Hi, we want to add a 3 kW AC servo motor to the web shop. The customers are small machine builders and repair shops who order one motor, get it by parcel and bolt it to the metal frame of a horizontal axis, so it needs no holding brake. Think middle-priced; we plan on 12,000 a year. Too many motors come back today with scratched shafts, dirty sockets or a smashed power socket. They must arrive clean, we must be able to tell which motor came back, and a broken power socket should be a bench repair, not a scrapped motor.

It runs on our 400 V drive, which gives 11.5 A continuous and 36 A for a few seconds. We need 19.1 N m at 1,500 rpm, 57.3 N m peak and a top speed of 3,000 rpm, in a 40 °C workshop with coolant about (IP65 with the plugs mated). The shaft takes 1,470 N sideways at mid-length plus 490 N along it, and the bearings should last 15,000 hours like that at 1,500 rpm. The machine must know its position after a power cut without homing; the drive's cable brings 5 V, serial data and a backup battery.

It has to drop into existing machines: 180 mm square flange, four 13.5 mm holes for M12 on a 200 mm circle, 114.3 h7 spigot 4 mm high, and a 35 h6 shaft standing out 79 mm, with 73 mm usable up to a shoulder, a 10 x 8 key and an M12 thread in the end. Existing cables fit MS3102 sockets, size 24 with nine contacts and size 20 with seventeen. There's 225 mm behind the mounting face, and nothing may stand more than 155 mm from the shaft's centre, plugs aside. Keep the motor under 21 kg so that the packed parcel stays under 25.

# The design

**1. What sizes the motor**

Torque sizes the active part, the shaft load sizes the front bearing, and 225 mm limits the length. The load acts 39.5 mm ahead of the mounting face. With bearing centres at 19 and 146 mm behind it, the front bearing carries 1,470 × 185.5 / 127 = 2,150 N and the rear one 680 N.

**2. A wide, short stator**

The 180 mm flange leaves room for a stator 166 mm across with a 103 mm bore and a 78 mm stack. Rated torque then asks for 19.1 / 0.0515 = 371 N at the bore, or 15 kN/m², which is modest for a motor without a fan.

A slimmer stator with a 75 mm bore would need (103 / 75)² × 78 = 147 mm of stack at the same shear. The body would grow from 202 to 271 mm and miss the limit.

**3. One coil on each tooth**

Twelve teeth face ten magnet poles, and each tooth has its own coil. The end turns lie within 15 mm of the stack. Coils that span several slots need perhaps 35 mm at each end, which would bring the body to about 242 mm.

Each coil has 56 turns of 1.18 mm wire. A phase has two parallel paths of two coils, so 112 turns act in series. With about 0.95 T in the gap and a winding factor of 0.93, torque per ampere is 3√2 × 112 × 0.93 × 0.95 × 0.0512 × 0.078 = 1.68 N m. At 11.5 A that is 19.3 N m before drag.

Each wire carries 5.75 A. A coil's 12.7 m has 0.20 Ω cold, so the twelve lose 79 W cold and about 107 W hot.

**4. Rotor and smoothness**

- The magnets are NdFeB, 4.5 mm thick at the crown, under a 0.3 mm glass band. The rotor is 101.6 mm across, which leaves 0.7 mm of air.
- At 3,000 rpm, ten 28 g magnets put about 210 N of hoop pull on each row's half of the band: 18 MPa over 0.3 × 39 mm. Such tape bears several hundred. Glue holds them as well.
- Twelve teeth and ten poles cog every 6 degrees. Two magnet rows, staggered by 3 degrees, cancel the main part. One rotor sheet makes both rows, because the front stack is turned over.

**5. Holding the stator and shedding its heat**

The housing is aluminium 6063, shrunk onto the stack. A glued stator would put a resin film in the main path for heat. The fit is 0.22 mm and loses 0.0019 mm a kelvin, so 0.09 mm is left at 90 °C. In the 5.4 mm wall at the corner notches that gives about 2.3 MPa of pressure, and about 1,160 N m at a friction of 0.15. A third of that is still six times the peak torque.

An iron housing would weigh about 4 kg more than this one of 2.4 kg, and would bring the motor to 22.5 kg.

There is no fan to clog or fail. Seventeen fins on the rear shield more than double its free area round the encoder cover. Even so, the outside sheds only about 75 W (0.15 m² × 10 W/m²K × 50 K). The losses come to some 230 W (107 W in the copper and 0.8 N m × 157 rad/s of drag), and the rest must leave through the flange into the machine.

**6. Bearings and shaft**

The front bearing is a 6208, held in both directions by a shoulder, a circlip and a screwed retainer. With 490 N from outside and 160 N from the preload spring, its equivalent load is 0.56 × 2,150 + 1.9 × 650 = 2.4 kN. Against a rating of about 30.7 kN that gives 22,000 hours at 1,500 rpm. The thinner 6008 also fits the shaft, but would last only about 5,000 hours.

The rear 6206 floats against a wave spring, so the shaft can lengthen as it warms. The C45 shaft sees 1,470 × 49.5 mm of bending at the circlip groove, 37.5 mm across: 14 MPa. Even if the groove's sharp corners raise that fivefold, to 70 MPa, and peak torque adds 6 MPa of shear, C45 bears about 250 MPa in rotating bending. The coupling sets its diameter, not strength.

**7. Keeping coolant out**

- A 40 x 62 x 7 lip seal runs on a hardened, ground track. Each shield has an O-ring in its register.
- The flat gaskets are 1 mm NBR. Collars round the screws bear on bare metal at 0.8 mm, so the squeeze is 20 % whatever the tightening torque. The collars also bond pedestal and encoder cover to earth.
- Winding, connection board and lead roots lie in epoxy.

**8. Sockets that survive parcels, or can be changed**

The encoder socket ends 83 mm from the axis with its cap on, inside the 180 mm frame. The power socket stands on a 21 mm pedestal and reaches 140 mm with its cap. It is the exposed one, so its leads have loops of 72 and 77 mm in the pedestal. It can be unscrewed, lifted 50 mm and soldered anew without opening the motor. A sleeve covers shaft and key, caps cover both sockets, and a label identifies the motor.

**9. Position**

A bought 24-bit absolute encoder sits on a 1:10 cone at the shaft's rear end, drawn tight by an M4 screw. A sheet-steel flexure stops its body from turning but lets it follow small run-out. The battery in the drive's cable keeps the turn count.

**How the pieces are made**

- Housing: extruded, because its section is constant; then bored, drilled and tapped.
- Front shield: A356 from a gravity die, since its 20 mm flange is too thick to pressure-cast soundly.
- Rear shield, encoder cover, pedestal: pressure die-cast A380 with draft, machined only at seats, sealing faces and holes.
- Stator and rotor sheets: 0.5 mm electrical steel, stamped and interlocked in the die. Balance rings, bearing retainer and flexure are stamped too.
- Shaft: turned, keyways milled, seal track hardened, seats ground.
- Tooth insulators: moulded in glass-filled PBT. Caps and sleeve: moulded TPE. Lead grommet: moulded silicone.
- Gaskets and label: die-cut. Connection board: six-layer FR4.
- Bought: bearings, seals, magnets, encoder, sockets, keys, dowels and screws.

**Wiring**

Three 2.5 mm² leads run from the board through the grommet to the power socket. A fourth goes from the socket to a lug on the housing. Seven thin wires join encoder and signal socket, with a plug at the encoder and slack for closing the cover.

**Order of assembly**

1. Fit insulators and liners to the stack, wind the coils, solder on the board and leads.
2. Heat the housing to 150 °C, drop the stator in along its dowel, fit the grommet and pot.
3. Build the rotor: first balance ring, two stacks, second ring, magnets, band; balance it and press on the rear bearing.
4. Fit the front bearing and retainer to the front shield, then the rotor and circlip. Guide this unit into the stator on a fixture, against the magnets' pull.
5. Add the rear shield with its spring, then the lip seal.
6. Fit earth lug, pedestal and power socket.
7. Fit the encoder, plug it in, store its offset and close the cover.
8. Test; add label, key, sleeve and caps.

The encoder comes out from behind and the lip seal from the front. The potted winding cannot be repaired.

**Check against the brief**

- Torque at the drive's current: missed by about 3 %. Drag takes some 0.8 N m, leaving 18.5 N m at 11.5 A. Saturation also counts at peak, with about 56 N m expected at 36 A. Full torque needs nearly 12 A and 37 A. The stack must grow from 78 to 82 mm, which gives 1.68 × 82 / 78 × 11.5 − 0.8 = 19.5 N m and about 56 × 82 / 78 = 59 N m at peak; it adds 4 mm and about 0.6 kg to the motor. These margins of 2 and 3 % hang on the assumed 0.95 T and on saturation, so both torques must be measured on a warm motor before the length is fixed.
- Top speed 3,000 rpm: met on paper without load; the winding makes about 330 V cold, and 330 × 82 / 78 = 347 V with the longer stack, under the 400 V supply, and under 360 V should it sag by a tenth. Under load the winding's resistance and inductance take voltage too, so the torque left at that speed must be worked out from them, and is to be tested.
- Continuous duty at 40 °C: to be tested on a metal frame. On a poor conductor the motor must be derated. The winding has no temperature sensor, so the drive's overload model protects it. That model cannot notice a poor mount, so a thermistor must go into the winding and report through the encoder's serial data, and the drive must stop on it. This takes an encoder with a thermistor input and a lead through the rear shield; the drive's response is to be tested.
- Bearing life: met for fatigue, 22,000 hours by calculation against 15,000; the grease's life at running temperature is to be tested.
- IP65 with plugs mated: to be tested.
- Length behind the face: met, 202.1 mm, or 206.1 mm with the longer stack, of 225 mm. Reach from the axis: met, 140 mm of 155 mm with the cap on.
- Mass: 18.5 kg estimated, or 19.1 kg with the longer stack, against 21 kg, to be weighed. That leaves 5.9 kg for packing in a 25 kg parcel; the box has yet to be designed to that.
- Flange, shaft and sockets: nominal sizes and socket types met, as given. The spigot's h7 (+0/−0.035 mm) and the shaft's h6 (+0/−0.016 mm) aren't in the model yet and must go on the drawings. The buyer must tell us which contact carries what in the existing cables before the sockets are wired.
- Position after a power cut: met while the cable's battery lasts.
- Bench repair of the power socket: met.
- Telling which motor came back: met once each label is printed with its serial number.
- Parcel damage: to be drop-tested. Sleeve and caps stop dirt and scratches, not a hard blow; the box must hold the motor by its flange.
- Price: not costed; to be worked out for 12,000 a year before release.

**Short of torque, blind to heat**

The model that follows has neither the longer stack nor the thermistor yet. Both hold up its release.

design.py (build123d, millimetres) builds the pieces and their assembly, and ends with product, the parts list, where each made piece names the folder of its shop programs. Its other words: bodies: what moves as one, the first standing still; joins: how the copies of a body hold; joints: a tree, each at 0 in the pose drawn; cables: drawn only; order: each copy with the way it comes from, and how far; show: about six seconds of the product at work; stands: false if it is held, hung or bolted down; mounted: what a wall, door or bench holds; carries: the load of its use; yearly: how many are made in a year; spec: the ratings, loads, sizes and flows of such a product; drives: what moves each axis; tools: tool points with their payload. Part 1 of 2:

FILE: design.py
"""AC servo motor, 3 kW at 1,500 rpm, 400 V class, 180 mm flange, no brake."""

import functools
from math import cos, dist, radians, sin, sqrt, tan

from build123d import *


# Axial pieces have Z along the shaft toward the encoder and Y toward the connectors.
# A name that ends in _AT is a station, measured rearward from the mounting face.

# Frame
FRAME = 180
FLANGE_T, FLANGE_R, FLANGE_EDGE = 20, 20, 2
NOTCH, NOTCH_R, LOBE_R = 59, 12, 5  # corner notches that clear the mounting bolts
SEAM = 0.2  # the shields stand this far inside the housing's outline
HOUSING_L, PLATE_T, PLATE_EDGE, BODY_L = 130.5, 7.5, 2.5, 202.1
REAR_AT = FLANGE_T + HOUSING_L
MOUNT_PCD, MOUNT_D = 200, 13.5
SPIGOT_D, SPIGOT_H, SPIGOT_WALL = 114.3, 4, 5
TIE_X, TIE_Y = 77.5, 51.5  # the M8 shield screws stand in a pinwheel
TIE_L, TIE_THREAD, TIE_HOLE, TIE_WASHER_T = 25, 18, 9, 2
TIE_SINK_D, TIE_SINK = 14.5, 10.5
PORT_D = 6.8  # extruded holes that lighten the four lobes without a screw
DOWEL_PLACE, DOWEL_D, DOWEL_L, DOWEL_OUT, DOWEL_HOLE = (-39, -83), 5, 12, 7, 5.1  # one in each shield clocks it before its register grips
DOWEL_DEPTH = DOWEL_L - DOWEL_OUT + 0.6
STOCK, DRAFT, CORE_DRAFT, CAST_R = 0.5, 1.5, 2, 1.5  # die castings
FLANGE_STOCK = 1  # the solid flange is too thick for pressure casting and is poured in a gravity die
LEAD_IN = 0.5
GASKET_T, GASKET_GAP = 1, 0.8  # NBR of 50 Shore A, free and squeezed
M3_STOP, M4_STOP = 5.8, 7.3  # a collar round each screw passes through the gasket and bears on bare metal
STOP_IN, STOP_PLAY, STOP_EDGE = 1, 0.2, 0.3  # under pedestal and cover the collars enter seats, which locate and clock them
STOP_L = GASKET_GAP + STOP_IN
WASHER_M4, WASHER_M3, WASHER_EARTH = (7, 4.1, 1.2), (6, 3.2, 0.4), (8, 4.3, 0.5)  # DIN 7980, and two of DIN 6797 A: outside, bore, thickness

# Shaft
SHAFT_D, SHAFT_OUT, SHAFT_USABLE = 35, 79, 73
END_THREAD, END_THREAD_L = 12, 25
KEY_W, KEY_H, KEY_L, KEYWAY_L, KEYWAY_DEPTH = 10, 8, 56, 63, 5  # DIN 6885
TRACK_D, COLLAR_D, CORE_SEAT_D, NECK_D, TAIL_D = 40, 50, 45, 38, 20
TRACK_UNDER = 0.05  # the front bearing slips over the seal's track
STUB_D, STUB_TAPER = 11, 1 / 10  # the encoder's ground cone
JOURNAL_FIT, CORE_FIT = 0.012, 0.05  # interference: k6 under the bearings, s6 under the core
RELIEF_W, RELIEF_DEPTH = 1.1, 0.3  # run-outs for the grinding wheel
KEY_SCREW_SINK = 3.3
FRONT_CENTRE, REAR_CENTRE = (18.1, 13, 9.5), (6.7, 4.3, 3.2)  # DIN 332-D, M12 and M4: the cone's mouth, the relief bore and its depth
FRONT_JOURNAL_AT, STUB_AT, STUB_END_AT, STUB_THREAD_L = 9, 163, 177, 11
CLIP_GROOVE_D, CLIP_GROOVE_W, CLIP_T = 37.5, 1.85, 1.75  # DIN 471 40

# Bearings and seals
FRONT_BORE, FRONT_OD, FRONT_W, FRONT_BEARING_AT = 40, 80, 18, 10  # 6208, fixed
REAR_BORE, REAR_OD, REAR_W, REAR_BEARING_AT = 30, 62, 16, 138  # 6206, floating
COLLAR_AT = FRONT_BEARING_AT + FRONT_W
FRONT_SEAT_FIT = 0.025  # N7
RETAINER_NIP = 0.3  # the hub ends short of even the narrowest ring (17.88), so that the retainer dishes and clamps it
HUB_AT = COLLAR_AT - RETAINER_NIP
SEAL_OD, SEAL_W, SEAL_AT = 62, 7, -3.5  # DIN 3760
WAVE_OD, WAVE_ID, WAVE_T, WAVES, WAVE_GAP, WAVE_PRESS = 61, 51, 0.5, 4, 2.5, 0.2  # 160 N of preload
CREEP_CORD, CREEP_W, CREEP_DEPTH = 1.5, 2, 1.2  # O-rings that keep both outer rings from creeping in their warm seats
RETAINER_OD, RETAINER_ID, RETAINER_T, RETAINER_PCD = 103, 71, 2.28, 91
REGISTER_L, REGISTER_WALL, REGISTER_FIT = 6.5, 5, 0.02  # a tap fit that centres each shield
FRONT_SWELL = 0.05  # the shrunk-in stator widens the housing's front mouth by this much
CORD, GLAND_W, GLAND_DEPTH, GLAND_FROM = 2, 2.65, 1.6, 1  # O-rings and their grooves

# Shields, inside
FRONT_WALL, FRONT_RECESS, HUB_WALL, SEAL_WALL = 6, 1, 5.5, 5
RELIEF_D, WEB_D = 73, 56
RIBS, RIB_T, BOSS_D = 8, 4, 10
LOBE_POCKET_D, LOBE_POCKET = 11, 14
REAR_WALL, REAR_HOLE_D, REAR_LEDGE_D = 4.5, 22, 50
M3_THREAD, RETAINER_THREAD, COVER_THREAD = 7, 11.5, 10.5  # depths of blind threads
M3_HOLE, M4_HOLE = 3.4, 4.5

# Fins and encoder cover
FIN_PITCH, FIN_GAP = 18, (72, 90, 108)  # three fins make room for the signal connector
FIN_IN, FIN_OUT, FIN_H, FIN_T = 57, 81.5, 28, 5
SEAT_D, SEAT_H, PILOT_H = 108, 4, 3
SEAT_AT = REAR_AT + PLATE_T + SEAT_H
COVER_AT = SEAT_AT + GASKET_GAP
COVER_D, COVER_WALL, COVER_EDGE, COVER_RIM_T = 88, 3, 5, 4
COVER_BORE, COVER_PCD = 83, 97
COVER_L = BODY_L - COVER_AT
BLOCK_W, BLOCK_TOP = 40, 56
BLOCK_HOLE, BLOCK_CEILING = 28, 46.3

# Stator: 12 teeth
STATOR_OD, STATOR_ID, STACK_AT = 166, 103, 40
STATOR_FIT = 0.22  # a shrink fit that loses 0.0019 a kelvin: 0.09 is left in a frame at 90 C, and none at 136 C
SHOULDER_D = 164  # the stack stops on this step, which is also the front register
SHEET_T, SHEETS = 0.5, 156  # the gauge of M400-50A (EN 10106)
STACK = SHEET_T * SHEETS
LOCK_D, LOCK_H = 3, 0.25  # half-sheared pegs that interlock the sheets
STATOR_LOCK_PCD, STATOR_LOCK_TURN, ROTOR_LOCK_PCD = 158, 7, 80
TEETH, TOOTH_W, SHOE_Y, YOKE_Y, SLOT_MOUTH, TIP_T, SLOT_R = 12, 15, 55, 73, 4, 2, 0.75
PEG_D, PEG_Y, PEG_L, SHOE_PEG_D, SHOE_PEG_Y = 3, 78, 3, 2, 55.5  # two pegs hold each insulator square on its tooth
PIN_D, PIN_L, PIN_IN, PIN_FIT, PIN_AT = 4, 8, 1.5, 0.02, 115  # dowel under the pedestal that guides the stack into the hot housing
NOTCH_FOR_PIN = (PIN_D + 0.1, 2 * PIN_IN + 0.2)
LINER_T, LINER_LIP, LINER_OUT = 0.25, 3.5, 3  # the liner stands out of both ends of the stack and laps the insulators
SADDLE_R, SADDLE_WALL = 2, 2
SADDLE_H = LINER_OUT + SADDLE_R
INNER_CHEEK, OUTER_CHEEK, CHEEK_IN, CHEEK_OUT = (19.5, 11), (26, 15), 52.5, 75.5  # width and height, and the radii that they reach
POST_Y, POST_PEG_D, POST_PEG_L = 74.2, 1.8, 4
WIRE_D, NEEDLE_GAP = 1.18, 3.2  # 56 turns, 1.28 over the enamel, fill 55 % of the 130 mm2 beside the needle's lane
COIL_IN, COIL_OUT, END_BUILD = SHOE_Y + 0.5, YOKE_Y - SLOT_R, 0.9  # the turns lie tighter over the saddle than along the slot
GROOVE_X, GROOVE_W, GROOVE_DEPTH = 4.5, 1.3, 1.2  # grooves in the outer cheek that hold start and finish under the board's holes
COIL_ENDS = [(x, YOKE_Y + GROOVE_DEPTH - GROOVE_W / 2) for x in (-GROOVE_X, GROOVE_X)]
RESIN_ID, RESIN_H, RESIN_NOSE_D, RESIN_NOSE_H, RESIN_COVER = 104.6, 13, 152, 16, 5
BOARD_OD, BOARD_ID, BOARD_T, BOARD_TOLERANCE = 160, 108, 1.6, 0.3
BOARD_AT = STACK_AT + STACK + OUTER_CHEEK[1]
BOARD_TOP = BOARD_AT + BOARD_T
COIL_HOLE, PEG_HOLE, TERMINAL_HOLE, TERMINAL_Y = 1.55, 2, 2.4, 59

# Rotor: 10 poles in two staggered rows
POLES, STAGGER, CORE_D = 10, 3, 92
MAGNET_T, MAGNET_EDGE, MAGNET_ARC = 4.5, 1.5, 32.8
RIDGE_W, RIDGE_H, LIGHTENING_D, LIGHTENING_PCD = 2, 1, 10, 67
BAND_T = 0.3
RING_OD, RING_T, RING_HOLE_D, RING_PCD, RING_LEAD_IN = 98, 3.04, 6, 80, 0.3  # balance rings
RING_FIT = 0.09  # the aluminium stays tight on the shaft when hot
RING_BORE = CORE_SEAT_D + CORE_FIT - RING_FIT
CORE_KEY_L = 70

# Encoder
ENCODER_D, ENCODER_L, ENCODER_HUB_D, ENCODER_PCD, ENCODER_FOOT = 46, 27.5, 15, 38, 1.5
HUB_OUT, HUB_FLOOR, HUB_DRAW = 2, 7, 1  # the hub's floor stays clear of the shaft's end, so that the screw draws the cone tight
TETHER_AT, TETHER_T, TETHER_SPAN, TETHER_POST_D = 167, 0.3, 62, 8
TETHER_ID, TETHER_EYE, TETHER_BEAM, TETHER_SLOT_W, TETHER_SLOTS = 18, 7, 1, 4.5, (40, 30)  # the slots' lengths along X and Y
ENCODER_AT = TETHER_AT + TETHER_T
PLUG_W, PLUG_T, PLUG_L, PLUG_IN, PLUG_PITCH, PLUG_Z = 16, 5, 8, 4, 2, 17.5

# Connectors: MIL-DTL-5015 box receptacles. Flange, hole spacing, barrel, rear shell, barrel length, hole
POWER_SHELL = (44.5, 34.9, 38.1, 33, 20.6, 3.7)  # size 24; its 1 1/2-18 UNEF thread is drawn plain
SIGNAL_SHELL = (38.1, 29.4, 31.8, 27, 19.1, 3.2)  # size 20; its 1 1/4-18 UNEF thread is drawn plain
SHELL_FLANGE_T, SHELL_CORNER, SHELL_BACK, CUP_L = 3.2, 3.5, 6, 5
POWER_PIN_D, POWER_PITCH, SIGNAL_PIN_D, SIGNAL_RINGS = 2.4, 9, 1.6, ((0, 1), (4.8, 5), (9.6, 11))
POWER_AT, SIGNAL_AT = 124, 182.5
FOOT_L, FOOT_W, FOOT_T, FOOT_R, FOOT_SCREWS = 49, 55, 3.5, 3.5, (48, 32)
PEDESTAL_H, FLUTE_D, GASKET_RIM = 21, 6.6, 1.8
WELL_W, WELL_R, WELL_MOUTH, WELL_LEDGE = 36, 10, 34, 3
LEAD_D, HARNESS_D = 2.4, 1  # 2.5 mm2 ETFE and 0.2 mm2 PTFE wire
WINDOW_W, WINDOW_L, WINDOW_AT = 26, 10, BOARD_TOP + LEAD_D / 2 + 0.2  # lead window under the pedestal, level with the leads on the board
GROMMET_FIT, GROMMET_RIM, GROMMET_T, GROMMET_L = 0.5, 1.2, 1.5, 7
EARTH_X, EARTH_AT, EARTH_SEAT_D, LUG_T, LUG_L, LUG_BARREL = -9, 110, 9, 0.8, 12, 4.4
POWER_CAP, SIGNAL_CAP = (41, 12), (34.5, 13)  # diameter and height
CAP_T, BUTTON_D, BUTTON_H = 1.5, 9.5, 2
CAP_GRIP, CAP_FIT = 3, 0.9  # the soft band that stretches 2.5 % over the thread or the shaft

# Transport sleeve and rating label
SLEEVE_D, SLEEVE_L, SLEEVE_WALL, SLEEVE_DRAFT, BULGE_FROM = 39, 77, 1.5, 0.5, 6
LABEL_W, LABEL_H, LABEL_T, LABEL_R, LABEL_CORNER, LABEL_AT = 29, 44, 0.2, 1.5, 9, 76

STANDING, HANGING = ((Align.CENTER, Align.CENTER, end) for end in (Align.MIN, Align.MAX))


def slope(angle):
    return tan(radians(angle))


def polar(radius, angle):
    return radius * cos(radians(angle)), radius * sin(radians(angle))


def spun(point, angle):
    """The point turned about the origin."""
    x, y = point[:2]
    return (x * cos(radians(angle)) - y * sin(radians(angle)), x * sin(radians(angle)) + y * cos(radians(angle)), *point[2:])


def square_of(width, length):
    return [(x * width / 2, y * length / 2) for x, y in ((1, 1), (-1, 1), (-1, -1), (1, -1))]


def ring_of(diameter, count, start=0):
    return [polar(diameter / 2, start + 360 * k / count) for k in range(count)]


TIES = [spun((TIE_X, TIE_Y), 90 * k) for k in range(4)]
SPARE_PORTS = [(y, x) for x, y in TIES]
MOUNTS = ring_of(MOUNT_PCD, 4, 45)
RETAINER_SCREWS = ring_of(RETAINER_PCD, 4)
COVER_SCREWS = ring_of(COVER_PCD, 4, 45)
TETHER_SCREWS = ring_of(TETHER_SPAN, 2)
ENCODER_SCREWS = ring_of(ENCODER_PCD, 2, 90)
HALF_SLOT = 180 / TEETH
TOOTH_ANGLES = [HALF_SLOT * (2 * k + 1) for k in range(TEETH)]  # from Y; a slot faces the pedestal
TERMINALS = [(k * POWER_PITCH, TERMINAL_Y) for k in (-1, 0, 1)]  # under the lead window
STATOR_LOCKS = ring_of(STATOR_LOCK_PCD, TEETH, STATOR_LOCK_TURN)
ROTOR_LOCKS = ring_of(ROTOR_LOCK_PCD, POLES // 2, 360 / POLES)  # on the end sheets they stand in the balance rings' holes
POWER_SCREWS, SIGNAL_SCREWS = (square_of(shell[1], shell[1]) for shell in (POWER_SHELL, SIGNAL_SHELL))
POWER_PINS = [(x * POWER_PITCH, y * POWER_PITCH) for y in (-1, 0, 1) for x in (-1, 0, 1)]
SIGNAL_PINS = [point for radius, count in SIGNAL_RINGS for point in ring_of(2 * radius, count)]


def outline(corners, plane=Plane.XY):
    """A sketch of straight sides; a corner's third number rounds it."""
    with BuildSketch(plane) as sketch:
        Polygon(*[corner[:2] for corner in corners], align=None)
        for corner in corners:
            if len(corner) > 2:
                fillet(sketch.vertices().sort_by_distance(corner[:2])[0], corner[2])
    return sketch.sketch


def half_section(corners):
    """A sketch of (radius, height) corners, to be revolved about Z."""
    return outline(corners, Plane.XZ)


def frame_corners(inset=0):
    """The square frame with its four notched corners."""
    side, notch = FRAME / 2 - inset, NOTCH - inset
    quarter = [(side, notch, LOBE_R - inset), (notch, notch, NOTCH_R + inset), (notch, side, LOBE_R - inset)]
    return [spun(corner, 90 * k) for k in range(4) for corner in quarter]


def blind_thread(size, depth):
    """The half section of a blind tapped hole that enters at z = 0 and runs down."""
    core, tip = tap_drill(size), drilled_depth(size, depth)
    return half_section([(0, 0), (size / 2, 0), (size / 2, -depth), (core / 2, -depth), (core / 2, -tip + core / 2 * slope(20)), (0, -tip)])


PITCH = {3: 0.5, 4: 0.7, 8: 1.25, 12: 1.75}


def tap_drill(size):
    return {3: 2.5, 4: 3.3, 8: 6.8, 12: 10.2}[size]


def drilled_depth(size, depth):
    """Down to the drill's point, with room for the tap's lead."""
    return round(depth + 2 * PITCH[size] + tap_drill(size) / 2 * slope(20), 1)


@functools.cache
def tapped_hole(size, depth):
    with BuildPart() as hole:
        revolve(blind_thread(size, depth), Axis.Z)
    return hole.part


def dowel_hole(diameter, depth):
    """A blind hole that enters at z = 0 and ends in the drill's point."""
    with BuildPart() as hole:
        revolve(half_section([(0, 0), (diameter / 2, 0), (diameter / 2, -depth), (0, -depth - diameter / 2 * slope(20))]), Axis.Z)
    return hole.part


def locating_stop(diameter):
    """The collar that hangs from a gasket face at z = 0 into its seat."""
    radius = diameter / 2
    with BuildPart() as stop:
        revolve(half_section([(0, 0), (radius, 0), (radius, STOP_EDGE - STOP_L), (radius - STOP_EDGE, -STOP_L), (0, -STOP_L)]), Axis.Z)
    return stop.part


def cast_stop(diameter):
    """The same collar as cast."""
    radius = diameter / 2 + STOCK
    with BuildPart() as stop:
        revolve(half_section([(0, 0), (radius, 0), (radius - 0.2, -STOP_L - STOCK), (0, -STOP_L - STOCK)]), Axis.Z)
    return stop.part


def register_profile(bore):
    """A shield's register as turned, from its seam face (0) to its end: radius and distance."""
    radius = (bore + REGISTER_FIT) / 2
    return [(radius, 0), (radius, REGISTER_L - 1), (radius - 0.5, REGISTER_L)]


def gland_profile(bore):
    """The O-ring's groove in a register: radius and distance from the seam face."""
    mouth, root = bore / 2 + LEAD_IN, bore / 2 - GLAND_DEPTH
    return [(mouth, GLAND_FROM), (root, GLAND_FROM), (root, GLAND_FROM + GLAND_W), (mouth, GLAND_FROM + GLAND_W)]


# ---------------------------------------------------------------- front shield

FRONT_PARTING = FLANGE_T - FLANGE_EDGE - 0.5
SEAL_FLOOR = SEAL_AT + SEAL_W
FRONT_CREEP_AT = FRONT_BEARING_AT + FRONT_W / 2
FRONT_WEB = (-SPIGOT_H - FLANGE_STOCK, FRONT_WALL + 1)  # the hub is fed through this web, which is turned away


def front_bore_profile():
    """Bearing seat, shoulder and the passage for the circlip, from the hub's end."""
    seat = (FRONT_OD - FRONT_SEAT_FIT) / 2
    return [(seat + LEAD_IN, HUB_AT), (seat, HUB_AT - LEAD_IN), (seat, FRONT_BEARING_AT), (WEB_D / 2, FRONT_BEARING_AT)]


def seal_bore_profile():
    seat = SEAL_OD / 2
    return [(seat + LEAD_IN, -SPIGOT_H), (seat, -SPIGOT_H + 1), (seat, SEAL_FLOOR), (WEB_D / 2, SEAL_FLOOR)]


def spigot_profile():
    radius = SPIGOT_D / 2
    return [(radius - LEAD_IN, -SPIGOT_H), (radius, -SPIGOT_H + LEAD_IN), (radius, 0)]


@functools.cache
def front_shield_casting():
    nose = -SPIGOT_H - FLANGE_STOCK
    pad, rim, hub = (at + FLANGE_STOCK for at in (FLANGE_T, FLANGE_T + REGISTER_L, HUB_AT))
    core = slope(CORE_DRAFT)
    with BuildPart() as casting:
        # Flange, drafted both ways from the parting
        with BuildSketch(Plane.XY.offset(FRONT_PARTING)) as square:
            RectangleRounded(FRAME, FRAME, FLANGE_R)
        extrude(amount=FLANGE_T - FRONT_PARTING, taper=CORE_DRAFT)
        extrude(square.sketch, amount=FRONT_PARTING + FLANGE_STOCK, dir=(0, 0, -1), taper=CORE_DRAFT)
        fillet(casting.faces().sort_by(Axis.Z)[-1].edges(), FLANGE_EDGE)
        fillet(casting.faces().sort_by(Axis.Z)[0].edges(), CAST_R)
        # Pad on which the housing sits
        extrude(outline(frame_corners(SEAM), Plane.XY.offset(FRONT_PARTING)), amount=pad - FRONT_PARTING, taper=CORE_DRAFT)
        # Spigot and register
        spigot, register = SPIGOT_D / 2 + FLANGE_STOCK, SHOULDER_D / 2 + FLANGE_STOCK
        revolve(half_section([(0, nose), (spigot, nose), (spigot + 0.2, -FLANGE_STOCK, CAST_R), (spigot + 3, -FLANGE_STOCK), (spigot + 3, 0), (0, 0)]), Axis.Z)
        revolve(half_section([(0, FLANGE_T), (register + 3, FLANGE_T), (register + 3, pad), (register + 0.25, pad, CAST_R), (register, rim), (0, rim)]), Axis.Z)
        # Recess between spigot and seal boss
        inner, outer = SEAL_OD / 2 + SEAL_WALL, SPIGOT_D / 2 - SPIGOT_WALL
        revolve(half_section([(inner, nose), (inner + 1, FRONT_RECESS, CAST_R), (outer - 1, FRONT_RECESS, CAST_R), (outer, nose)]), Axis.Z, mode=Mode.SUBTRACT)
        # Room for the coil ends, round the bearing hub
        inner, outer = FRONT_OD / 2 + HUB_WALL, SHOULDER_D / 2 - REGISTER_WALL
        revolve(half_section([(0, rim), (0, hub), (inner, hub), (inner + (hub - rim) * core, rim)]), Axis.Z)
        revolve(half_section([(inner, hub), (inner + (hub - FRONT_WALL) * core, FRONT_WALL, 2 * CAST_R),
                              (outer - (hub - FRONT_WALL) * core, FRONT_WALL, 2 * CAST_R), (outer, hub)]), Axis.Z, mode=Mode.SUBTRACT)
        # Ribs and the retainer's bosses
        with BuildSketch(Plane.XY.offset(FRONT_WALL - 1)):
            with PolarLocations((inner + outer) / 2, RIBS, 180 / RIBS):
                Rectangle(outer - inner + 4, RIB_T + 1)
        extrude(amount=FLANGE_T - FRONT_WALL - 1, taper=CORE_DRAFT)
        fillet(casting.edges(Select.NEW), CAST_R)
        with BuildSketch(Plane.XY.offset(FRONT_WALL - 1)):
            with Locations(*RETAINER_SCREWS):
                Circle(BOSS_D / 2 + 0.8)
        extrude(amount=hub - FRONT_WALL + 1, taper=CORE_DRAFT)
        # Cored bearing pocket
        seat, relief = FRONT_OD / 2 - FLANGE_STOCK, RELIEF_D / 2
        revolve(half_section([(0, hub), (seat, hub), (seat - 0.6, FRONT_BEARING_AT + FLANGE_STOCK, 1), (relief, FRONT_BEARING_AT + FLANGE_STOCK),
                              (relief - 0.3, FRONT_WEB[1], CAST_R), (0, FRONT_WEB[1])]), Axis.Z, mode=Mode.SUBTRACT)
        # Cored bolt holes, screw seats and lightening pockets
        for places, diameter, depth in ((MOUNTS, MOUNT_D - 2 * FLANGE_STOCK, FRONT_PARTING), (TIES, TIE_SINK_D - 2 * FLANGE_STOCK, TIE_SINK - FLANGE_STOCK)):
            with BuildSketch(Plane.XY.offset(-FLANGE_STOCK)):
                with Locations(*places):
                    Circle(diameter / 2)
            extrude(amount=depth + FLANGE_STOCK, taper=CORE_DRAFT, mode=Mode.SUBTRACT)
        with BuildSketch(Plane.XY.offset(pad)):
            with Locations(*SPARE_PORTS):
                Circle(LOBE_POCKET_D / 2)
        extrude(amount=LOBE_POCKET, dir=(0, 0, -1), taper=CORE_DRAFT + 1, mode=Mode.SUBTRACT)
    return casting.part


def make_front_shield():
    end, nose = FLANGE_T + REGISTER_L, -SPIGOT_H
    with BuildPart() as shield:
        add(front_shield_casting())
        # Mounting face, spigot and seal seat
        revolve(half_section([*seal_bore_profile()[::-1], *spigot_profile(), (FRAME, 0), (FRAME, nose - 2), (0, nose - 2), (0, SEAL_FLOOR)]), Axis.Z, mode=Mode.SUBTRACT)
        # Seam face, register, hub end and bearing seat
        register = [(r, FLANGE_T + z) for r, z in register_profile(SHOULDER_D + FRONT_SWELL)]
        clear = SPIGOT_D / 2
        revolve(half_section([(FRAME, FLANGE_T), *register, (clear, end), (clear, HUB_AT), *front_bore_profile(),
                              (WEB_D / 2, 0), (0, 0), (0, HUB_AT + 2), (FRAME, HUB_AT + 2)]), Axis.Z, mode=Mode.SUBTRACT)
        revolve(half_section([(r, FLANGE_T + z) for r, z in gland_profile(SHOULDER_D)]), Axis.Z, mode=Mode.SUBTRACT)
        with Locations((0, 0, FRONT_CREEP_AT)):
            Cylinder(FRONT_OD / 2 + CREEP_DEPTH, CREEP_W, mode=Mode.SUBTRACT)
        with Locations((*DOWEL_PLACE, FLANGE_T)):
            add(dowel_hole(DOWEL_D - PIN_FIT, DOWEL_DEPTH), mode=Mode.SUBTRACT)
        # Mounting holes and sunk shield screws
        with Locations(Plane.XY.reverse()):
            with Locations(*MOUNTS):
                Hole(MOUNT_D / 2)
        with Locations(*[Pos(*place) * Rot(180, 0, 0) for place in TIES]):
            CounterBoreHole(TIE_HOLE / 2, TIE_SINK_D / 2, TIE_SINK)
        with Locations(*[(*place, HUB_AT) for place in RETAINER_SCREWS]):
            add(tapped_hole(4, RETAINER_THREAD), mode=Mode.SUBTRACT)
    return shield.part


# ---------------------------------------------------------------- housing

STACK_STOP = STACK_AT - FLANGE_T
FOOT_HOLES = [(x, POWER_AT - FLANGE_T + z) for x, z in square_of(*FOOT_SCREWS)]
FOOT_THREAD = 7.2


def housing_bore_profile():
    """Rear register and stator seat, shoulder and front register, from the rear end."""
    seat, step = STATOR_OD / 2, SHOULDER_D / 2
    return [(seat + LEAD_IN, HOUSING_L), (seat, HOUSING_L - 1), (seat, STACK_STOP), (step, STACK_STOP), (step, 1), (step + LEAD_IN, 0)]


def make_housing():
    top = Plane((0, FRAME / 2, 0), (1, 0, 0), (0, 1, 0))
    with BuildPart() as housing:
        extrude(outline(frame_corners()), amount=HOUSING_L)
        revolve(half_section([*housing_bore_profile(), (0, 0), (0, HOUSING_L)]), Axis.Z, mode=Mode.SUBTRACT)
        with Locations(*SPARE_PORTS):
            Hole(PORT_D / 2)
        # Holes for each shield's screws and dowel, drilled from the solid
        for end, flip in ((HOUSING_L, 0), (0, 180)):
            with Locations(*[Pos(*place, end) * Rot(flip, 0, 0) for place in TIES]):
                add(tapped_hole(8, TIE_THREAD), mode=Mode.SUBTRACT)
            with Locations(Pos(*DOWEL_PLACE, end) * Rot(flip, 0, 0)):
                add(dowel_hole(DOWEL_HOLE, DOWEL_OUT + 1), mode=Mode.SUBTRACT)
        # Lead window and stator dowel
        with BuildSketch(top):
            with Locations((0, FLANGE_T - WINDOW_AT)):
                SlotOverall(WINDOW_W, WINDOW_L)
            with Locations((0, FLANGE_T - PIN_AT)):
                Circle((PIN_D - PIN_FIT) / 2)
        extrude(amount=-10, mode=Mode.SUBTRACT)
        # Spot faces, kept free of paint, and threads for the earth screw and the pedestal
        with Locations(top):
            with Locations((EARTH_X, FLANGE_T - EARTH_AT)):
                CounterBoreHole(4 / 2, EARTH_SEAT_D / 2, WASHER_EARTH[2], depth=10)
            with Locations(*[(x, -z, -STOP_IN) for x, z in FOOT_HOLES]):
                Cylinder((M3_STOP + STOP_PLAY) / 2, STOP_IN, align=STANDING, mode=Mode.SUBTRACT)
                add(tapped_hole(3, FOOT_THREAD), mode=Mode.SUBTRACT)
    return housing.part


# ---------------------------------------------------------------- rear shield (z = 0 at its seam face)

SEAT_Z = SEAT_AT - REAR_AT
POST_Z = TETHER_AT - REAR_AT
REAR_HUB_Z = REAR_BEARING_AT - REAR_AT - 1
REAR_FLOOR_Z = REAR_BEARING_AT + REAR_W + WAVE_GAP - REAR_AT
CREEP_Z = REAR_BEARING_AT + REAR_W / 2 - REAR_AT
PILOT_D, PILOT_WALL = COVER_BORE - 0.1, 3
REAR_WEB = (REAR_FLOOR_Z + 1, SEAT_Z - 1)  # the casting is gated through this web
FIN_ANGLES = [angle for angle in range(0, 360, FIN_PITCH) if angle not in FIN_GAP]


def rear_bore_profile():
    """The floating bearing's seat and the wave spring's floor, from the hub's end."""
    seat = REAR_OD / 2 + 0.01
    return [(seat + LEAD_IN, REAR_HUB_Z), (seat, REAR_HUB_Z + LEAD_IN), (seat, REAR_FLOOR_Z), (REAR_HOLE_D / 2, REAR_FLOOR_Z)]


def pilot_profile():
    radius = PILOT_D / 2
    return [(radius - LEAD_IN, SEAT_Z + PILOT_H), (radius, SEAT_Z + PILOT_H - LEAD_IN), (radius, SEAT_Z)]


@functools.cache
def fin():
    with BuildPart() as blade:
        with Locations(((FIN_IN + FIN_OUT) / 2, 0, PLATE_T - 0.5)):
            Box(FIN_OUT - FIN_IN + 2.4, FIN_T + 2.4, 1)
        with BuildSketch(Plane.XY.offset(PLATE_T)):
            with Locations(((FIN_IN + FIN_OUT) / 2, 0)):
                RectangleRounded(FIN_OUT - FIN_IN, FIN_T, FIN_T * 0.45)
        extrude(amount=FIN_H, taper=CORE_DRAFT)
        fillet(blade.faces().filter_by(Plane.XY).sort_by(Axis.Z)[1].inner_wires()[0].edges(), 1)
        fillet(blade.faces().sort_by(Axis.Z)[-1].edges(), 0.8)
    return blade.part


@functools.cache
def rear_shield_casting():
    rim, hub, floor = -REGISTER_L - STOCK, REAR_HUB_Z - STOCK, PLATE_T - REAR_WALL
    seat, crown = SEAT_Z + STOCK, SEAT_Z + PILOT_H + STOCK
    core = slope(CORE_DRAFT)
    with BuildPart() as casting:
        # Plate with its fins
        extrude(outline(frame_corners(SEAM), Plane.XY.offset(-STOCK)), amount=PLATE_T + STOCK, taper=DRAFT)
        fillet(casting.faces().sort_by(Axis.Z)[-1].edges(), PLATE_EDGE)
        with Locations(*[Rot(0, 0, angle) for angle in FIN_ANGLES]):
            add(fin())
        # Raised seat and pilot for the cover, with the encoder's bay inside
        pilot, bay = PILOT_D / 2 + STOCK, PILOT_D / 2 - PILOT_WALL
        revolve(half_section([(0, floor), (SEAT_D / 2 + 0.4, floor), (SEAT_D / 2, seat), (pilot + 0.15, seat, 0.6), (pilot, crown),
                              (bay, crown), (bay - 0.3, REAR_WEB[1], CAST_R), (0, REAR_WEB[1])]), Axis.Z)
        with BuildSketch(Plane.XY.offset(REAR_WEB[1])):
            with Locations(*TETHER_SCREWS):
                Circle(TETHER_POST_D / 2 + 0.2)
        extrude(amount=POST_Z + STOCK - REAR_WEB[1], taper=CORE_DRAFT)
        # Register and bearing hub, with the room between them
        register, inner, outer = STATOR_OD / 2 + STOCK, REAR_OD / 2 + HUB_WALL, STATOR_OD / 2 - REGISTER_WALL
        revolve(half_section([(0, 0), (register + 2, 0), (register + 2, -STOCK), (register + 0.25, -STOCK, 0.8), (register, rim),
                              (inner + (rim - hub) * core, rim), (inner, hub), (0, hub)]), Axis.Z)
        step = SEAT_D / 2 - REAR_WALL
        revolve(half_section([(inner, hub), (inner + (REAR_FLOOR_Z - hub) * core, REAR_FLOOR_Z, CAST_R), (step - 1, REAR_FLOOR_Z, CAST_R), (step, floor, CAST_R),
                              (outer - 0.6, floor, 2 * CAST_R), (outer, hub)]), Axis.Z, mode=Mode.SUBTRACT)
        # Ribs, and bosses for the cover's screws
        with BuildSketch(Plane.XY.offset(REAR_FLOOR_Z + 0.5)):
            with PolarLocations((inner + outer) / 2, RIBS, 180 / RIBS):
                Rectangle(outer - inner + 4, RIB_T)
        extrude(amount=REAR_FLOOR_Z + 3.5, dir=(0, 0, -1), taper=CORE_DRAFT)
        fillet(casting.edges(Select.NEW), 0.8)
        with BuildSketch(Plane.XY.offset(REAR_FLOOR_Z + 0.5)):
            with Locations(*COVER_SCREWS):
                Circle(BOSS_D / 2)
        extrude(amount=REAR_FLOOR_Z + 5.5, dir=(0, 0, -1), taper=CORE_DRAFT)
        with BuildSketch(Plane.XY.offset(seat)):
            with Locations(*COVER_SCREWS):
                Circle(3.1 / 2)
        extrude(amount=3 - COVER_THREAD, taper=CORE_DRAFT, mode=Mode.SUBTRACT)
        # Cored bearing pocket
        pocket, ledge = REAR_OD / 2 - STOCK, REAR_LEDGE_D / 2
        revolve(half_section([(0, hub), (pocket, hub), (pocket - 0.4, REAR_FLOOR_Z - STOCK, 1), (ledge, REAR_FLOOR_Z - STOCK),
                              (ledge - 1, REAR_WEB[0], 1), (0, REAR_WEB[0])]), Axis.Z, mode=Mode.SUBTRACT)
    return casting.part


def make_rear_shield():
    clear = SEAT_D / 2 + 1
    with BuildPart() as shield:
        add(rear_shield_casting())
        # Seam face, register, hub end and bearing seat
        register = [(r, -z) for r, z in register_profile(STATOR_OD)]
        revolve(half_section([(FRAME, 0), *register, (clear, -REGISTER_L), (clear, REAR_HUB_Z), *rear_bore_profile(), (REAR_HOLE_D / 2, SEAT_Z),
                              (0, SEAT_Z), (0, REAR_HUB_Z - 2), (FRAME, REAR_HUB_Z - 2)]), Axis.Z, mode=Mode.SUBTRACT)
        revolve(half_section([(r, -z) for r, z in gland_profile(STATOR_OD)]), Axis.Z, mode=Mode.SUBTRACT)
        with Locations((0, 0, CREEP_Z)):
            Cylinder(REAR_OD / 2 + CREEP_DEPTH, CREEP_W, mode=Mode.SUBTRACT)
        # Cover seat, pilot and the tether's posts
        bay = PILOT_D / 2 - PILOT_WALL - 1
        revolve(half_section([(0, POST_Z), (bay, POST_Z), (bay, SEAT_Z + PILOT_H), *pilot_profile(), (clear, SEAT_Z), (clear, POST_Z + 2), (0, POST_Z + 2)]),
                Axis.Z, mode=Mode.SUBTRACT)
        with Locations(*TIES):
            Hole(TIE_HOLE / 2)
        with Locations(Pos(*DOWEL_PLACE) * Rot(180, 0, 0)):
            add(dowel_hole(DOWEL_D - PIN_FIT, DOWEL_DEPTH), mode=Mode.SUBTRACT)
        with Locations(*[(*place, SEAT_Z - STOP_IN) for place in COVER_SCREWS]):
            Cylinder((M4_STOP + STOP_PLAY) / 2, STOP_IN, align=STANDING, mode=Mode.SUBTRACT)
            add(tapped_hole(4, COVER_THREAD), mode=Mode.SUBTRACT)
        with Locations(*[(*place, POST_Z) for place in TETHER_SCREWS]):
            add(tapped_hole(3, M3_THREAD), mode=Mode.SUBTRACT)
    return shield.part


# ---------------------------------------------------------------- encoder cover (z = 0 at its gasket face)

BLOCK_Z = SIGNAL_AT - COVER_AT
BLOCK_CAST = BLOCK_TOP + GASKET_GAP + STOCK / 2  # the collars are milled out of this face
BLOCK_FACE = Plane((0, BLOCK_TOP, BLOCK_Z), (1, 0, 0), (0, 1, 0))


def cover_bore_profile():
    seat = COVER_BORE / 2
    return [(seat + LEAD_IN, 0), (seat, LEAD_IN), (seat, PILOT_H)]


def cover_room():
    inner, floor = COVER_D / 2 - COVER_WALL, COVER_L - COVER_WALL
    with BuildPart() as room:
        revolve(half_section([(0, -STOCK), (inner, -STOCK), (inner - floor * slope(DRAFT), floor, COVER_EDGE - COVER_WALL), (0, floor)]), Axis.Z)
        with BuildSketch(Plane.XY.offset(-STOCK)):
            RectangleRounded(BLOCK_W - 2 * COVER_WALL, BLOCK_CEILING, 3, align=(Align.CENTER, Align.MIN))
        extrude(amount=floor, taper=DRAFT)
    return room.part


@functools.cache
def cover_casting():
    outer, lean = COVER_D / 2, COVER_L * slope(1)
    with BuildPart() as casting:
        # Cup with its rim
        revolve(half_section([(0, -STOCK), (SEAT_D / 2, -STOCK), (SEAT_D / 2 - 0.15, COVER_RIM_T, 1), (outer, COVER_RIM_T, 0.8),
                              (outer - lean, COVER_L, COVER_EDGE), (0, COVER_L)]), Axis.Z)
        # Block for the signal receptacle
        with BuildSketch(Plane.XY.offset(-STOCK)):
            with Locations((0, (BLOCK_CAST + lean + outer / 2) / 2)):
                RectangleRounded(BLOCK_W + lean, BLOCK_CAST + lean - outer / 2, CAST_R + lean)
        extrude(amount=COVER_L + STOCK, taper=1)
        fillet([edge for edge in casting.edges(Select.NEW) if edge.length > COVER_L / 2 and edge.center().Y < outer and abs(edge.center().X) > BLOCK_W / 3], 1)
        # Room for the encoder and its harness
        add(cover_room(), mode=Mode.SUBTRACT)
        with BuildSketch(BLOCK_FACE.offset(2)):
            Circle(BLOCK_HOLE / 2 + 0.6)
        extrude(amount=BLOCK_TOP / 2, dir=(0, -1, 0), taper=CORE_DRAFT, mode=Mode.SUBTRACT)
        with Locations(*COVER_SCREWS):
            add(cast_stop(M4_STOP))
        # Cored leads for the receptacle's screws
        with BuildSketch(BLOCK_FACE.offset(2)):
            with Locations(*SIGNAL_SCREWS):
                Circle(2.7 / 2)
        extrude(amount=M3_THREAD + 1, dir=(0, -1, 0), taper=CORE_DRAFT, mode=Mode.SUBTRACT)
    return casting.part


def make_encoder_cover():
    with BuildPart() as cover:
        add(cover_casting())
        revolve(half_section([(SEAT_D, 0), *cover_bore_profile(), (0, PILOT_H), (0, -2 * STOP_L), (SEAT_D, -2 * STOP_L)]), Axis.Z, mode=Mode.SUBTRACT)
        with Locations(*COVER_SCREWS):
            add(locating_stop(M4_STOP))
            Hole(M4_HOLE / 2)
        # Seat of the receptacle
        with BuildSketch(BLOCK_FACE):
            Rectangle(2 * BLOCK_W, 2 * COVER_L)
        extrude(amount=3, mode=Mode.SUBTRACT)
        with Locations(BLOCK_FACE.offset(GASKET_GAP)):
            with Locations(*SIGNAL_SCREWS):
                Cylinder(M3_STOP / 2, GASKET_GAP, align=HANGING)
                add(tapped_hole(3, M3_THREAD + GASKET_GAP), mode=Mode.SUBTRACT)
    return cover.part


# ---------------------------------------------------------------- pedestal (z = 0 under its foot, y toward the shaft end)

PEDESTAL_CAST = PEDESTAL_H + GASKET_GAP + STOCK / 2  # the collars are milled out of this face


@functools.cache
def pedestal_casting():
    height = PEDESTAL_CAST + STOCK
    lean = height * slope(1)
    with BuildPart() as casting:
        with BuildSketch(Plane.XY.offset(-STOCK)):
            RectangleRounded(POWER_SHELL[0] + 2 * lean, POWER_SHELL[0] + 2 * lean, SHELL_CORNER + lean)
        extrude(amount=height, taper=1)
        # Flutes that let a driver reach the foot's screws
        with BuildSketch(Plane.XY.offset(PEDESTAL_CAST)):
            with Locations(*square_of(*FOOT_SCREWS)):
                Circle(FLUTE_D / 2 + lean / 2)
        extrude(amount=height, dir=(0, 0, -1), taper=1, mode=Mode.SUBTRACT)
        with BuildPart() as foot:
            with BuildSketch(Plane.XY.offset(-STOCK)):
                RectangleRounded(FOOT_W, FOOT_L, FOOT_R)
            extrude(amount=FOOT_T + STOCK, taper=CORE_DRAFT)
            fillet(foot.faces().sort_by(Axis.Z)[-1].edges(), 0.8)
        fillet([edge for edge in casting.edges().filter_by_position(Axis.Z, FOOT_T - 0.01, FOOT_T + 0.01)
                if max(abs(edge.center().X), abs(edge.center().Y)) < POWER_SHELL[0] / 2 + lean + 0.01 and edge.length > 10], 0.6)
        with Locations(*square_of(*FOOT_SCREWS)):
            add(cast_stop(M3_STOP))
        # Well for the leads and the earth screw, under a round mouth that leaves the gasket a wide land
        with BuildPart(mode=Mode.SUBTRACT) as well:
            with BuildSketch(Plane.XY.offset(-STOCK)):
                RectangleRounded(WELL_W + 1.6, WELL_W + 1.6, WELL_R + 0.8)
            extrude(amount=PEDESTAL_H - WELL_LEDGE + STOCK, taper=CORE_DRAFT)
            fillet(well.faces().sort_by(Axis.Z)[-1].edges(), 0.8)
            with BuildSketch(Plane.XY.offset(PEDESTAL_CAST)):
                Circle(WELL_MOUTH / 2)
            extrude(amount=2 * WELL_LEDGE, dir=(0, 0, -1), taper=-CORE_DRAFT)
    return casting.part


def make_pedestal():
    with BuildPart() as pedestal:
        add(pedestal_casting())
        split(bisect_by=Plane.XY, keep=Keep.TOP)
        split(bisect_by=Plane.XY.offset(PEDESTAL_H), keep=Keep.BOTTOM)
        with Locations(*square_of(*FOOT_SCREWS)):
            add(locating_stop(M3_STOP))
            Hole(M3_HOLE / 2)
        with Locations(*[(*place, PEDESTAL_H + GASKET_GAP) for place in POWER_SCREWS]):
            Cylinder(M3_STOP / 2, GASKET_GAP, align=HANGING)
            add(tapped_hole(3, M3_THREAD + GASKET_GAP), mode=Mode.SUBTRACT)
    return pedestal.part


# ---------------------------------------------------------------- shaft and rotor

COLLAR_END_AT = STACK_AT - RING_T
CORE_END_AT = STACK_AT + STACK + RING_T + 2
TAIL_AT = REAR_BEARING_AT + REAR_W + 0.5
KEY_AT = KEYWAY_L - SHAFT_OUT - KEY_L / 2
CORE_KEY_AT = STACK_AT + STACK / 2
# Each step of the shaft: diameter, the station where it ends, and the lead-in at its free end
FRONT_STEPS = [(SHAFT_D, SHAFT_USABLE - SHAFT_OUT, 1), (TRACK_D - TRACK_UNDER, FRONT_JOURNAL_AT, 0.4), (FRONT_BORE + JOURNAL_FIT, COLLAR_AT, 0.4),
               (COLLAR_D, COLLAR_END_AT, LEAD_IN)]
REAR_STEPS = [(TAIL_D, TAIL_AT, LEAD_IN), (REAR_BORE + JOURNAL_FIT, REAR_BEARING_AT, LEAD_IN), (NECK_D, CORE_END_AT, LEAD_IN), (CORE_SEAT_D + CORE_FIT, COLLAR_END_AT, 1)]
RELIEFS = [(SHAFT_D, SHAFT_USABLE - SHAFT_OUT - RELIEF_W), (FRONT_BORE, COLLAR_AT - RELIEF_W), (CORE_SEAT_D, COLLAR_END_AT), (REAR_BORE, REAR_BEARING_AT),
           (STUB_D, STUB_AT)]


def stepped(steps, start, way):
    """Radius and station of each corner of a stepped shaft, from one end toward its collar."""
    corners = []
    for diameter, end, lead in steps:
        corners += [(diameter / 2 - lead, start), (diameter / 2, start + way * lead), (diameter / 2, end)]
        start = end
    return corners


def on_cone(at):
    """Radius and station of a point on the encoder's cone."""
    return (STUB_D - STUB_TAPER * (at - STUB_AT)) / 2, at


def stub_profile():
    """The cone with its lead-in, from the shaft's end."""
    return [(on_cone(STUB_END_AT)[0] - 0.3, STUB_END_AT), on_cone(STUB_END_AT - 0.3), on_cone(STUB_AT)]


def centre_profile(mouth, bore, depth):
    """A 60 degree centre and the relief bore that keeps the thread out of it, from a face at z = 0 downward."""
    return [(mouth / 2, 0), (bore / 2, (bore - mouth) / 2 / slope(30)), (bore / 2, -depth), (0, -depth - bore / 2 * slope(20))]


def make_shaft():
    with BuildPart() as shaft:
        revolve(half_section([(0, -SHAFT_OUT), *stepped(FRONT_STEPS, -SHAFT_OUT, 1), *stepped(REAR_STEPS, STUB_AT, -1)[::-1],
                              *stub_profile()[::-1], (0, STUB_END_AT)]), Axis.Z)
        # Circlip groove
        with BuildSketch(Plane.XY.offset(FRONT_BEARING_AT)):
            Circle(COLLAR_D / 2)
            Circle(CLIP_GROOVE_D / 2, mode=Mode.SUBTRACT)
        extrude(amount=-CLIP_GROOVE_W, mode=Mode.SUBTRACT)
        # Reliefs at the ground shoulders
        for diameter, at in RELIEFS:
            with BuildSketch(Plane.XY.offset(at)):
                Circle(COLLAR_D / 2)
                Circle(diameter / 2 - RELIEF_DEPTH, mode=Mode.SUBTRACT)
            extrude(amount=RELIEF_W, mode=Mode.SUBTRACT)
        # Keyways: open at the tip, and closed under the core
        for diameter, middle, length in ((SHAFT_D, -SHAFT_OUT, 2 * KEYWAY_L), (CORE_SEAT_D, CORE_KEY_AT, CORE_KEY_L)):
            with BuildSketch(Plane((KEYWAY_DEPTH - diameter / 2, 0, middle), (0, 0, 1), (-1, 0, 0))):
                SlotOverall(length, KEY_W)
            extrude(amount=KEY_H, mode=Mode.SUBTRACT)
        # A tapped centre hole in each end, and the key's screw
        for end, size, depth, centre in ((Pos(0, 0, -SHAFT_OUT) * Rot(180, 0, 0), END_THREAD, END_THREAD_L, FRONT_CENTRE),
                                         (Pos(0, 0, STUB_END_AT), 4, STUB_THREAD_L, REAR_CENTRE)):
            with Locations(end):
                add(tapped_hole(size, depth), mode=Mode.SUBTRACT)
                add(revolve(half_section([(0, 0), *centre_profile(*centre)]), Axis.Z, mode=Mode.PRIVATE), mode=Mode.SUBTRACT)
        with Locations(Plane((KEYWAY_DEPTH - SHAFT_D / 2, 0, KEY_AT), (0, 0, 1), (-1, 0, 0))):
            add(tapped_hole(3, M3_THREAD), mode=Mode.SUBTRACT)
    return shaft.part


CORE_KEYWAY = CORE_SEAT_D / 2 + KEY_H - KEYWAY_DEPTH + 0.3
POLE_ANGLES = [360 * k / POLES + STAGGER / 2 for k in range(POLES)]  # the rear row; the front row's stack is turned over, which gives the stagger


def make_rotor_lamination():
    with BuildPart() as lamination:
        with BuildSketch():
            Circle(CORE_D / 2)
            with PolarLocations(CORE_D / 2, POLES, POLE_ANGLES[0] + 180 / POLES):
                Rectangle(2 * RIDGE_H, RIDGE_W)
            with PolarLocations(LIGHTENING_PCD / 2, POLES // 2):
                Circle(LIGHTENING_D / 2, mode=Mode.SUBTRACT)
            Circle(CORE_SEAT_D / 2, mode=Mode.SUBTRACT)
            Rectangle(CORE_KEYWAY, KEY_W + 0.04, align=(Align.MAX, Align.CENTER), mode=Mode.SUBTRACT)
        extrude(amount=SHEET_T)
        # Interlocks: a peg above and a pit below
        with Locations(*ROTOR_LOCKS):
            Cylinder(LOCK_D / 2, SHEET_T + LOCK_H, align=STANDING)
            Cylinder(LOCK_D / 2, LOCK_H, align=STANDING, mode=Mode.SUBTRACT)
    return lamination.part


def make_magnet():
    seat, half = CORE_D / 2, MAGNET_ARC / 2
    with BuildPart() as magnet:
        with BuildSketch():
            with BuildLine():
                back = ThreePointArc(polar(seat, -half), (seat, 0), polar(seat, half))
                crown = ThreePointArc(polar(seat + MAGNET_EDGE, -half), (seat + MAGNET_T, 0), polar(seat + MAGNET_EDGE, half))
                Line(back @ 0, crown @ 0)
                Line(back @ 1, crown @ 1)
            make_face()
        extrude(amount=STACK / 2)
    return magnet.part


def make_ring(outside, inside, height):
    with BuildPart() as ring:
        with BuildSketch():
            Circle(outside / 2)
            Circle(inside / 2, mode=Mode.SUBTRACT)
        extrude(amount=height)
    return ring.part


def make_magnet_band():
    return make_ring(CORE_D + 2 * (MAGNET_T + BAND_T), CORE_D + 2 * MAGNET_T, STACK)


def make_balance_ring():
    with BuildPart() as ring:
        with BuildSketch():
            Circle(RING_OD / 2)
            Circle(RING_BORE / 2, mode=Mode.SUBTRACT)
            with PolarLocations(RING_PCD / 2, POLES):
                Circle(RING_HOLE_D / 2, mode=Mode.SUBTRACT)
        extrude(amount=RING_T)
        chamfer(ring.faces().sort_by(Axis.Z)[0].inner_wires().sort_by(SortBy.LENGTH)[-1].edges(), RING_LEAD_IN)
    return ring.part


def make_core_key(length=CORE_KEY_L):
    with BuildPart() as key:
        with BuildSketch():
            SlotOverall(length, KEY_W)
        extrude(amount=KEY_H)
        chamfer(key.faces().filter_by(Plane.XY).edges(), 0.4)
    return key.part


def make_output_key():
    with BuildPart() as key:
        add(make_core_key(KEY_L))
        with Locations((0, 0, KEY_H)):
            CounterBoreHole(M3_HOLE / 2, 6 / 2, KEY_SCREW_SINK)
    return key.part


# ---------------------------------------------------------------- stator

PEGS = [(PEG_Y, PEG_D), (SHOE_PEG_Y, SHOE_PEG_D)]


def slot_side():
    """One side of the slot that lies on Y: the tooth's tip, the root of its shoe and the corner at the yoke."""
    tip = (-SLOT_MOUTH / 2, sqrt((STATOR_ID / 2 + TIP_T) ** 2 - (SLOT_MOUTH / 2) ** 2))
    return [tip, spun((TOOTH_W / 2, SHOE_Y), HALF_SLOT), spun((TOOTH_W / 2, YOKE_Y), HALF_SLOT)]


def slot_corners():
    side = [(-SLOT_MOUTH / 2, STATOR_ID / 2 - 2), *[(*corner, SLOT_R) for corner in slot_side()]]
    return [*side, (0, YOKE_Y / cos(radians(HALF_SLOT)), SLOT_R), *[(-x, *rest) for x, *rest in side[::-1]]]


def make_stator_lamination():
    with BuildPart() as lamination:
        with BuildSketch():
            Circle((STATOR_OD + STATOR_FIT) / 2)
            Circle(STATOR_ID / 2, mode=Mode.SUBTRACT)
            with PolarLocations(0, TEETH):
                add(outline(slot_corners()), mode=Mode.SUBTRACT)
            for y, diameter in PEGS:
                with PolarLocations(y, TEETH, HALF_SLOT):
                    Circle(diameter / 2, mode=Mode.SUBTRACT)
            with Locations((0, STATOR_OD / 2)):
                Rectangle(*NOTCH_FOR_PIN, mode=Mode.SUBTRACT)
        extrude(amount=SHEET_T)
        # Interlocks: a peg above and a pit below
        with Locations(*STATOR_LOCKS):
            Cylinder(LOCK_D / 2, SHEET_T + LOCK_H, align=STANDING)
            Cylinder(LOCK_D / 2, LOCK_H, align=STANDING, mode=Mode.SUBTRACT)
    return lamination.part

def liner_path():
    """The liner's outside, which lies on the slot's wall from one shoe to the other."""
    tip, root, corner = map(Vector, slot_side())
    side = [tuple(point)[:2] for point in (root + (tip - root).normalized() * LINER_LIP, root, corner)]
    return [*side, (0, YOKE_Y / cos(radians(HALF_SLOT))), *[(-x, y) for x, y in side[::-1]]]


@functools.cache
def make_slot_liner():
    """About the middle of the stack."""
    with BuildPart() as liner:
        with BuildSketch():
            with BuildLine():
                FilletPolyline(*liner_path(), radius=SLOT_R)
                offset(amount=LINER_T, side=Side.RIGHT)
            make_face()
        extrude(amount=STACK / 2 + LINER_OUT, both=True)
    return liner.part


COIL_HOLE_W = TOOTH_W + 2 * LINER_T


@functools.cache
def insulator_body():
    """It has the tooth's own outline, so that the liners lie against its flanks and cheeks; z = 0 lies on the stack."""
    tip, root = Vector(spun(slot_side()[0], -HALF_SLOT)), Vector(TOOTH_W / 2, SHOE_Y)
    wing = root + (tip - root) * ((INNER_CHEEK[0] / 2 - root.X) / (tip.X - root.X))
    shoe = [(wing.X, CHEEK_IN), (wing.X, wing.Y), (root.X, root.Y)]
    with BuildPart() as insulator:
        # Cheeks, on the shoe and on the yoke
        extrude(outline([*shoe, *[(-x, y) for x, y in shoe[::-1]]]), amount=INNER_CHEEK[1], taper=0.6)
        with BuildSketch():
            Circle(CHEEK_OUT)
            with Locations((0, YOKE_Y)):
                Rectangle(OUTER_CHEEK[0], CHEEK_OUT, align=(Align.CENTER, Align.MIN), mode=Mode.INTERSECT)
        extrude(amount=OUTER_CHEEK[1], taper=0.6)
        fillet([edge for edge in insulator.edges() if abs(edge.tangent_at().Z) > 0.9 and abs(edge.center().X) > root.X + 1], 0.3)
        # Saddle that the wire is drawn over
        with BuildSketch(Plane.XZ.offset(1 - SHOE_Y)) as saddle:
            Rectangle(TOOTH_W, SADDLE_H, align=(Align.CENTER, Align.MIN))
            fillet(saddle.vertices().group_by(Axis.Y)[-1], SADDLE_R)
        extrude(amount=SHOE_Y - YOKE_Y - 2)
        # Foot, and the peg that leads the connection board onto the coil's ends
        with BuildSketch():
            with Locations((0, (POST_Y + PEG_Y + PEG_D) / 2)):
                RectangleRounded(2 * PEG_D + 1, PEG_Y + PEG_D - POST_Y, 1)
        extrude(amount=2, taper=1)
        with Locations((0, POST_Y, OUTER_CHEEK[1])):
            Cone(POST_PEG_D / 2, POST_PEG_D / 2 - 0.2, POST_PEG_L, align=STANDING)
    return insulator.part


@functools.cache
def make_tooth_insulator():
    pocket = (TOOTH_W - 3 * SADDLE_WALL) / 2 - 0.2
    with BuildPart() as insulator:
        add(insulator_body())
        # Pegs into the stack
        for y, diameter in PEGS:
            with Locations((0, y, 0)):
                Cylinder(diameter / 2 + 0.02, PEG_L, align=HANGING)
        chamfer(insulator.faces().filter_by(Plane.XY).group_by(Axis.Z)[0].edges(), 0.3)
        # The saddle is cored from below, on both sides of a rib
        with BuildSketch():
            with Locations((0, (SHOE_Y + YOKE_Y) / 2)):
                with GridLocations(TOOTH_W - 2 * SADDLE_WALL - pocket, 0, 2, 1):
                    RectangleRounded(pocket, YOKE_Y - SHOE_Y, 1)
        extrude(amount=SADDLE_H - SADDLE_WALL, taper=CORE_DRAFT, mode=Mode.SUBTRACT)
        # Grooves for the coil's start and finish
        with BuildSketch(Plane.XY.offset(SADDLE_H)):
            with Locations(*[(x, YOKE_Y) for x, _ in COIL_ENDS]):
                SlotOverall(2 * GROOVE_DEPTH, GROOVE_W, rotation=90)
        extrude(amount=OUTER_CHEEK[1], taper=-0.6, mode=Mode.SUBTRACT)
    return insulator.part


def coil_build(y):
    """How thick the turns may lie on the tooth's flank."""
    return y * slope(HALF_SLOT) - NEEDLE_GAP / 2 - COIL_HOLE_W / 2


@functools.cache
def make_coil():
    """One tooth's winding, about the middle of the stack, with its start and finish."""
    length, tips = STACK + 2 * SADDLE_H, STACK / 2 + OUTER_CHEEK[1] + BOARD_T + 1.5
    with BuildPart() as coil:
        for y in (COIL_IN, COIL_OUT):
            side, end = coil_build(y), END_BUILD * coil_build(y)
            with BuildSketch(Plane.XZ.offset(-y)):
                RectangleRounded(COIL_HOLE_W + 2 * side, length + 2 * end, SADDLE_R + end)
        loft(ruled=True)
        with BuildSketch(Plane.XZ):
            RectangleRounded(COIL_HOLE_W, length, SADDLE_R)
        extrude(amount=-STATOR_OD, mode=Mode.SUBTRACT)
        # The start leaves the first layer and the finish the last; both rise in the cheek's grooves
        for (x, y), layer in zip(COIL_ENDS, (WIRE_D, END_BUILD * coil_build(COIL_OUT) - 2 * WIRE_D)):
            root = (x, COIL_OUT - 1, length / 2 + layer)
            with BuildLine():
                FilletPolyline(root, (x, y, root[2]), (x, y, tips), radius=1)
            with BuildSketch(Plane(root, z_dir=(0, 1, 0))):
                Circle(WIRE_D / 2)
            sweep()
    return coil.part


def insulator_places():
    """On both ends of each tooth, about the middle of the stack."""
    return [Rot(0, 0, angle) * Rot(0, flip, 0) * Pos(0, 0, STACK / 2) for flip in (180, 0) for angle in TOOTH_ANGLES]


def make_potting():
    """The resin round both coil ends, between the coils and over the board with its leads, about the middle of the stack."""
    middle, end, bore = STACK_AT + STACK / 2, STACK / 2, RESIN_ID / 2
    top = BOARD_TOP + RESIN_COVER - middle
    with BuildPart() as resin:
        revolve(half_section([(bore, end), (STATOR_OD / 2, end), (STATOR_OD / 2, top), (bore, top)]), Axis.Z)
        revolve(half_section([(bore, -end), (SHOULDER_D / 2, -end), (SHOULDER_D / 2, -end - RESIN_H), (RESIN_NOSE_D / 2, -end - RESIN_H),
                              (RESIN_NOSE_D / 2, -end - RESIN_NOSE_H), (bore, -end - RESIN_NOSE_H)]), Axis.Z)
        with BuildSketch():
            with PolarLocations((COIL_IN + COIL_OUT) / 2 + 2, TEETH):
                Rectangle(COIL_OUT - COIL_IN, NEEDLE_GAP - 0.4)
        extrude(amount=end, both=True)
        # What it is poured round
        with Locations((0, 0, BOARD_AT - middle)):
            add(make_ring(BOARD_OD + BOARD_TOLERANCE, BOARD_ID - BOARD_TOLERANCE, BOARD_T), mode=Mode.SUBTRACT)
        with Locations(*[(*place, end) for place in STATOR_LOCKS]):
            Cylinder(LOCK_D / 2, LOCK_H, align=STANDING, mode=Mode.SUBTRACT)
        with BuildSketch(Plane.XZ.offset(LEAD_D - TERMINAL_Y)):
            with Locations(*[(x, WINDOW_AT - middle) for x, _ in TERMINALS]):
                Circle(LEAD_D / 2)
        extrude(amount=-STATOR_OD / 2, mode=Mode.SUBTRACT)
        with PolarLocations(0, TEETH):
            add(make_slot_liner(), mode=Mode.SUBTRACT)
        with PolarLocations(0, TEETH, HALF_SLOT):
            add(make_coil(), mode=Mode.SUBTRACT)
        with Locations(*insulator_places()):
            add(insulator_body(), mode=Mode.SUBTRACT)
    return resin.part


def make_connection_board():
    with BuildPart() as board:
        with BuildSketch():
            Circle(BOARD_OD / 2)
            Circle(BOARD_ID / 2, mode=Mode.SUBTRACT)
            for place, diameter in (*[(end, COIL_HOLE) for end in COIL_ENDS], ((0, POST_Y), PEG_HOLE)):
                with Locations(*[spun(place, angle) for angle in TOOTH_ANGLES]):
                    Circle(diameter / 2, mode=Mode.SUBTRACT)
            with Locations(*TERMINALS):
                Circle(TERMINAL_HOLE / 2, mode=Mode.SUBTRACT)
        extrude(amount=BOARD_T)
    return board.part
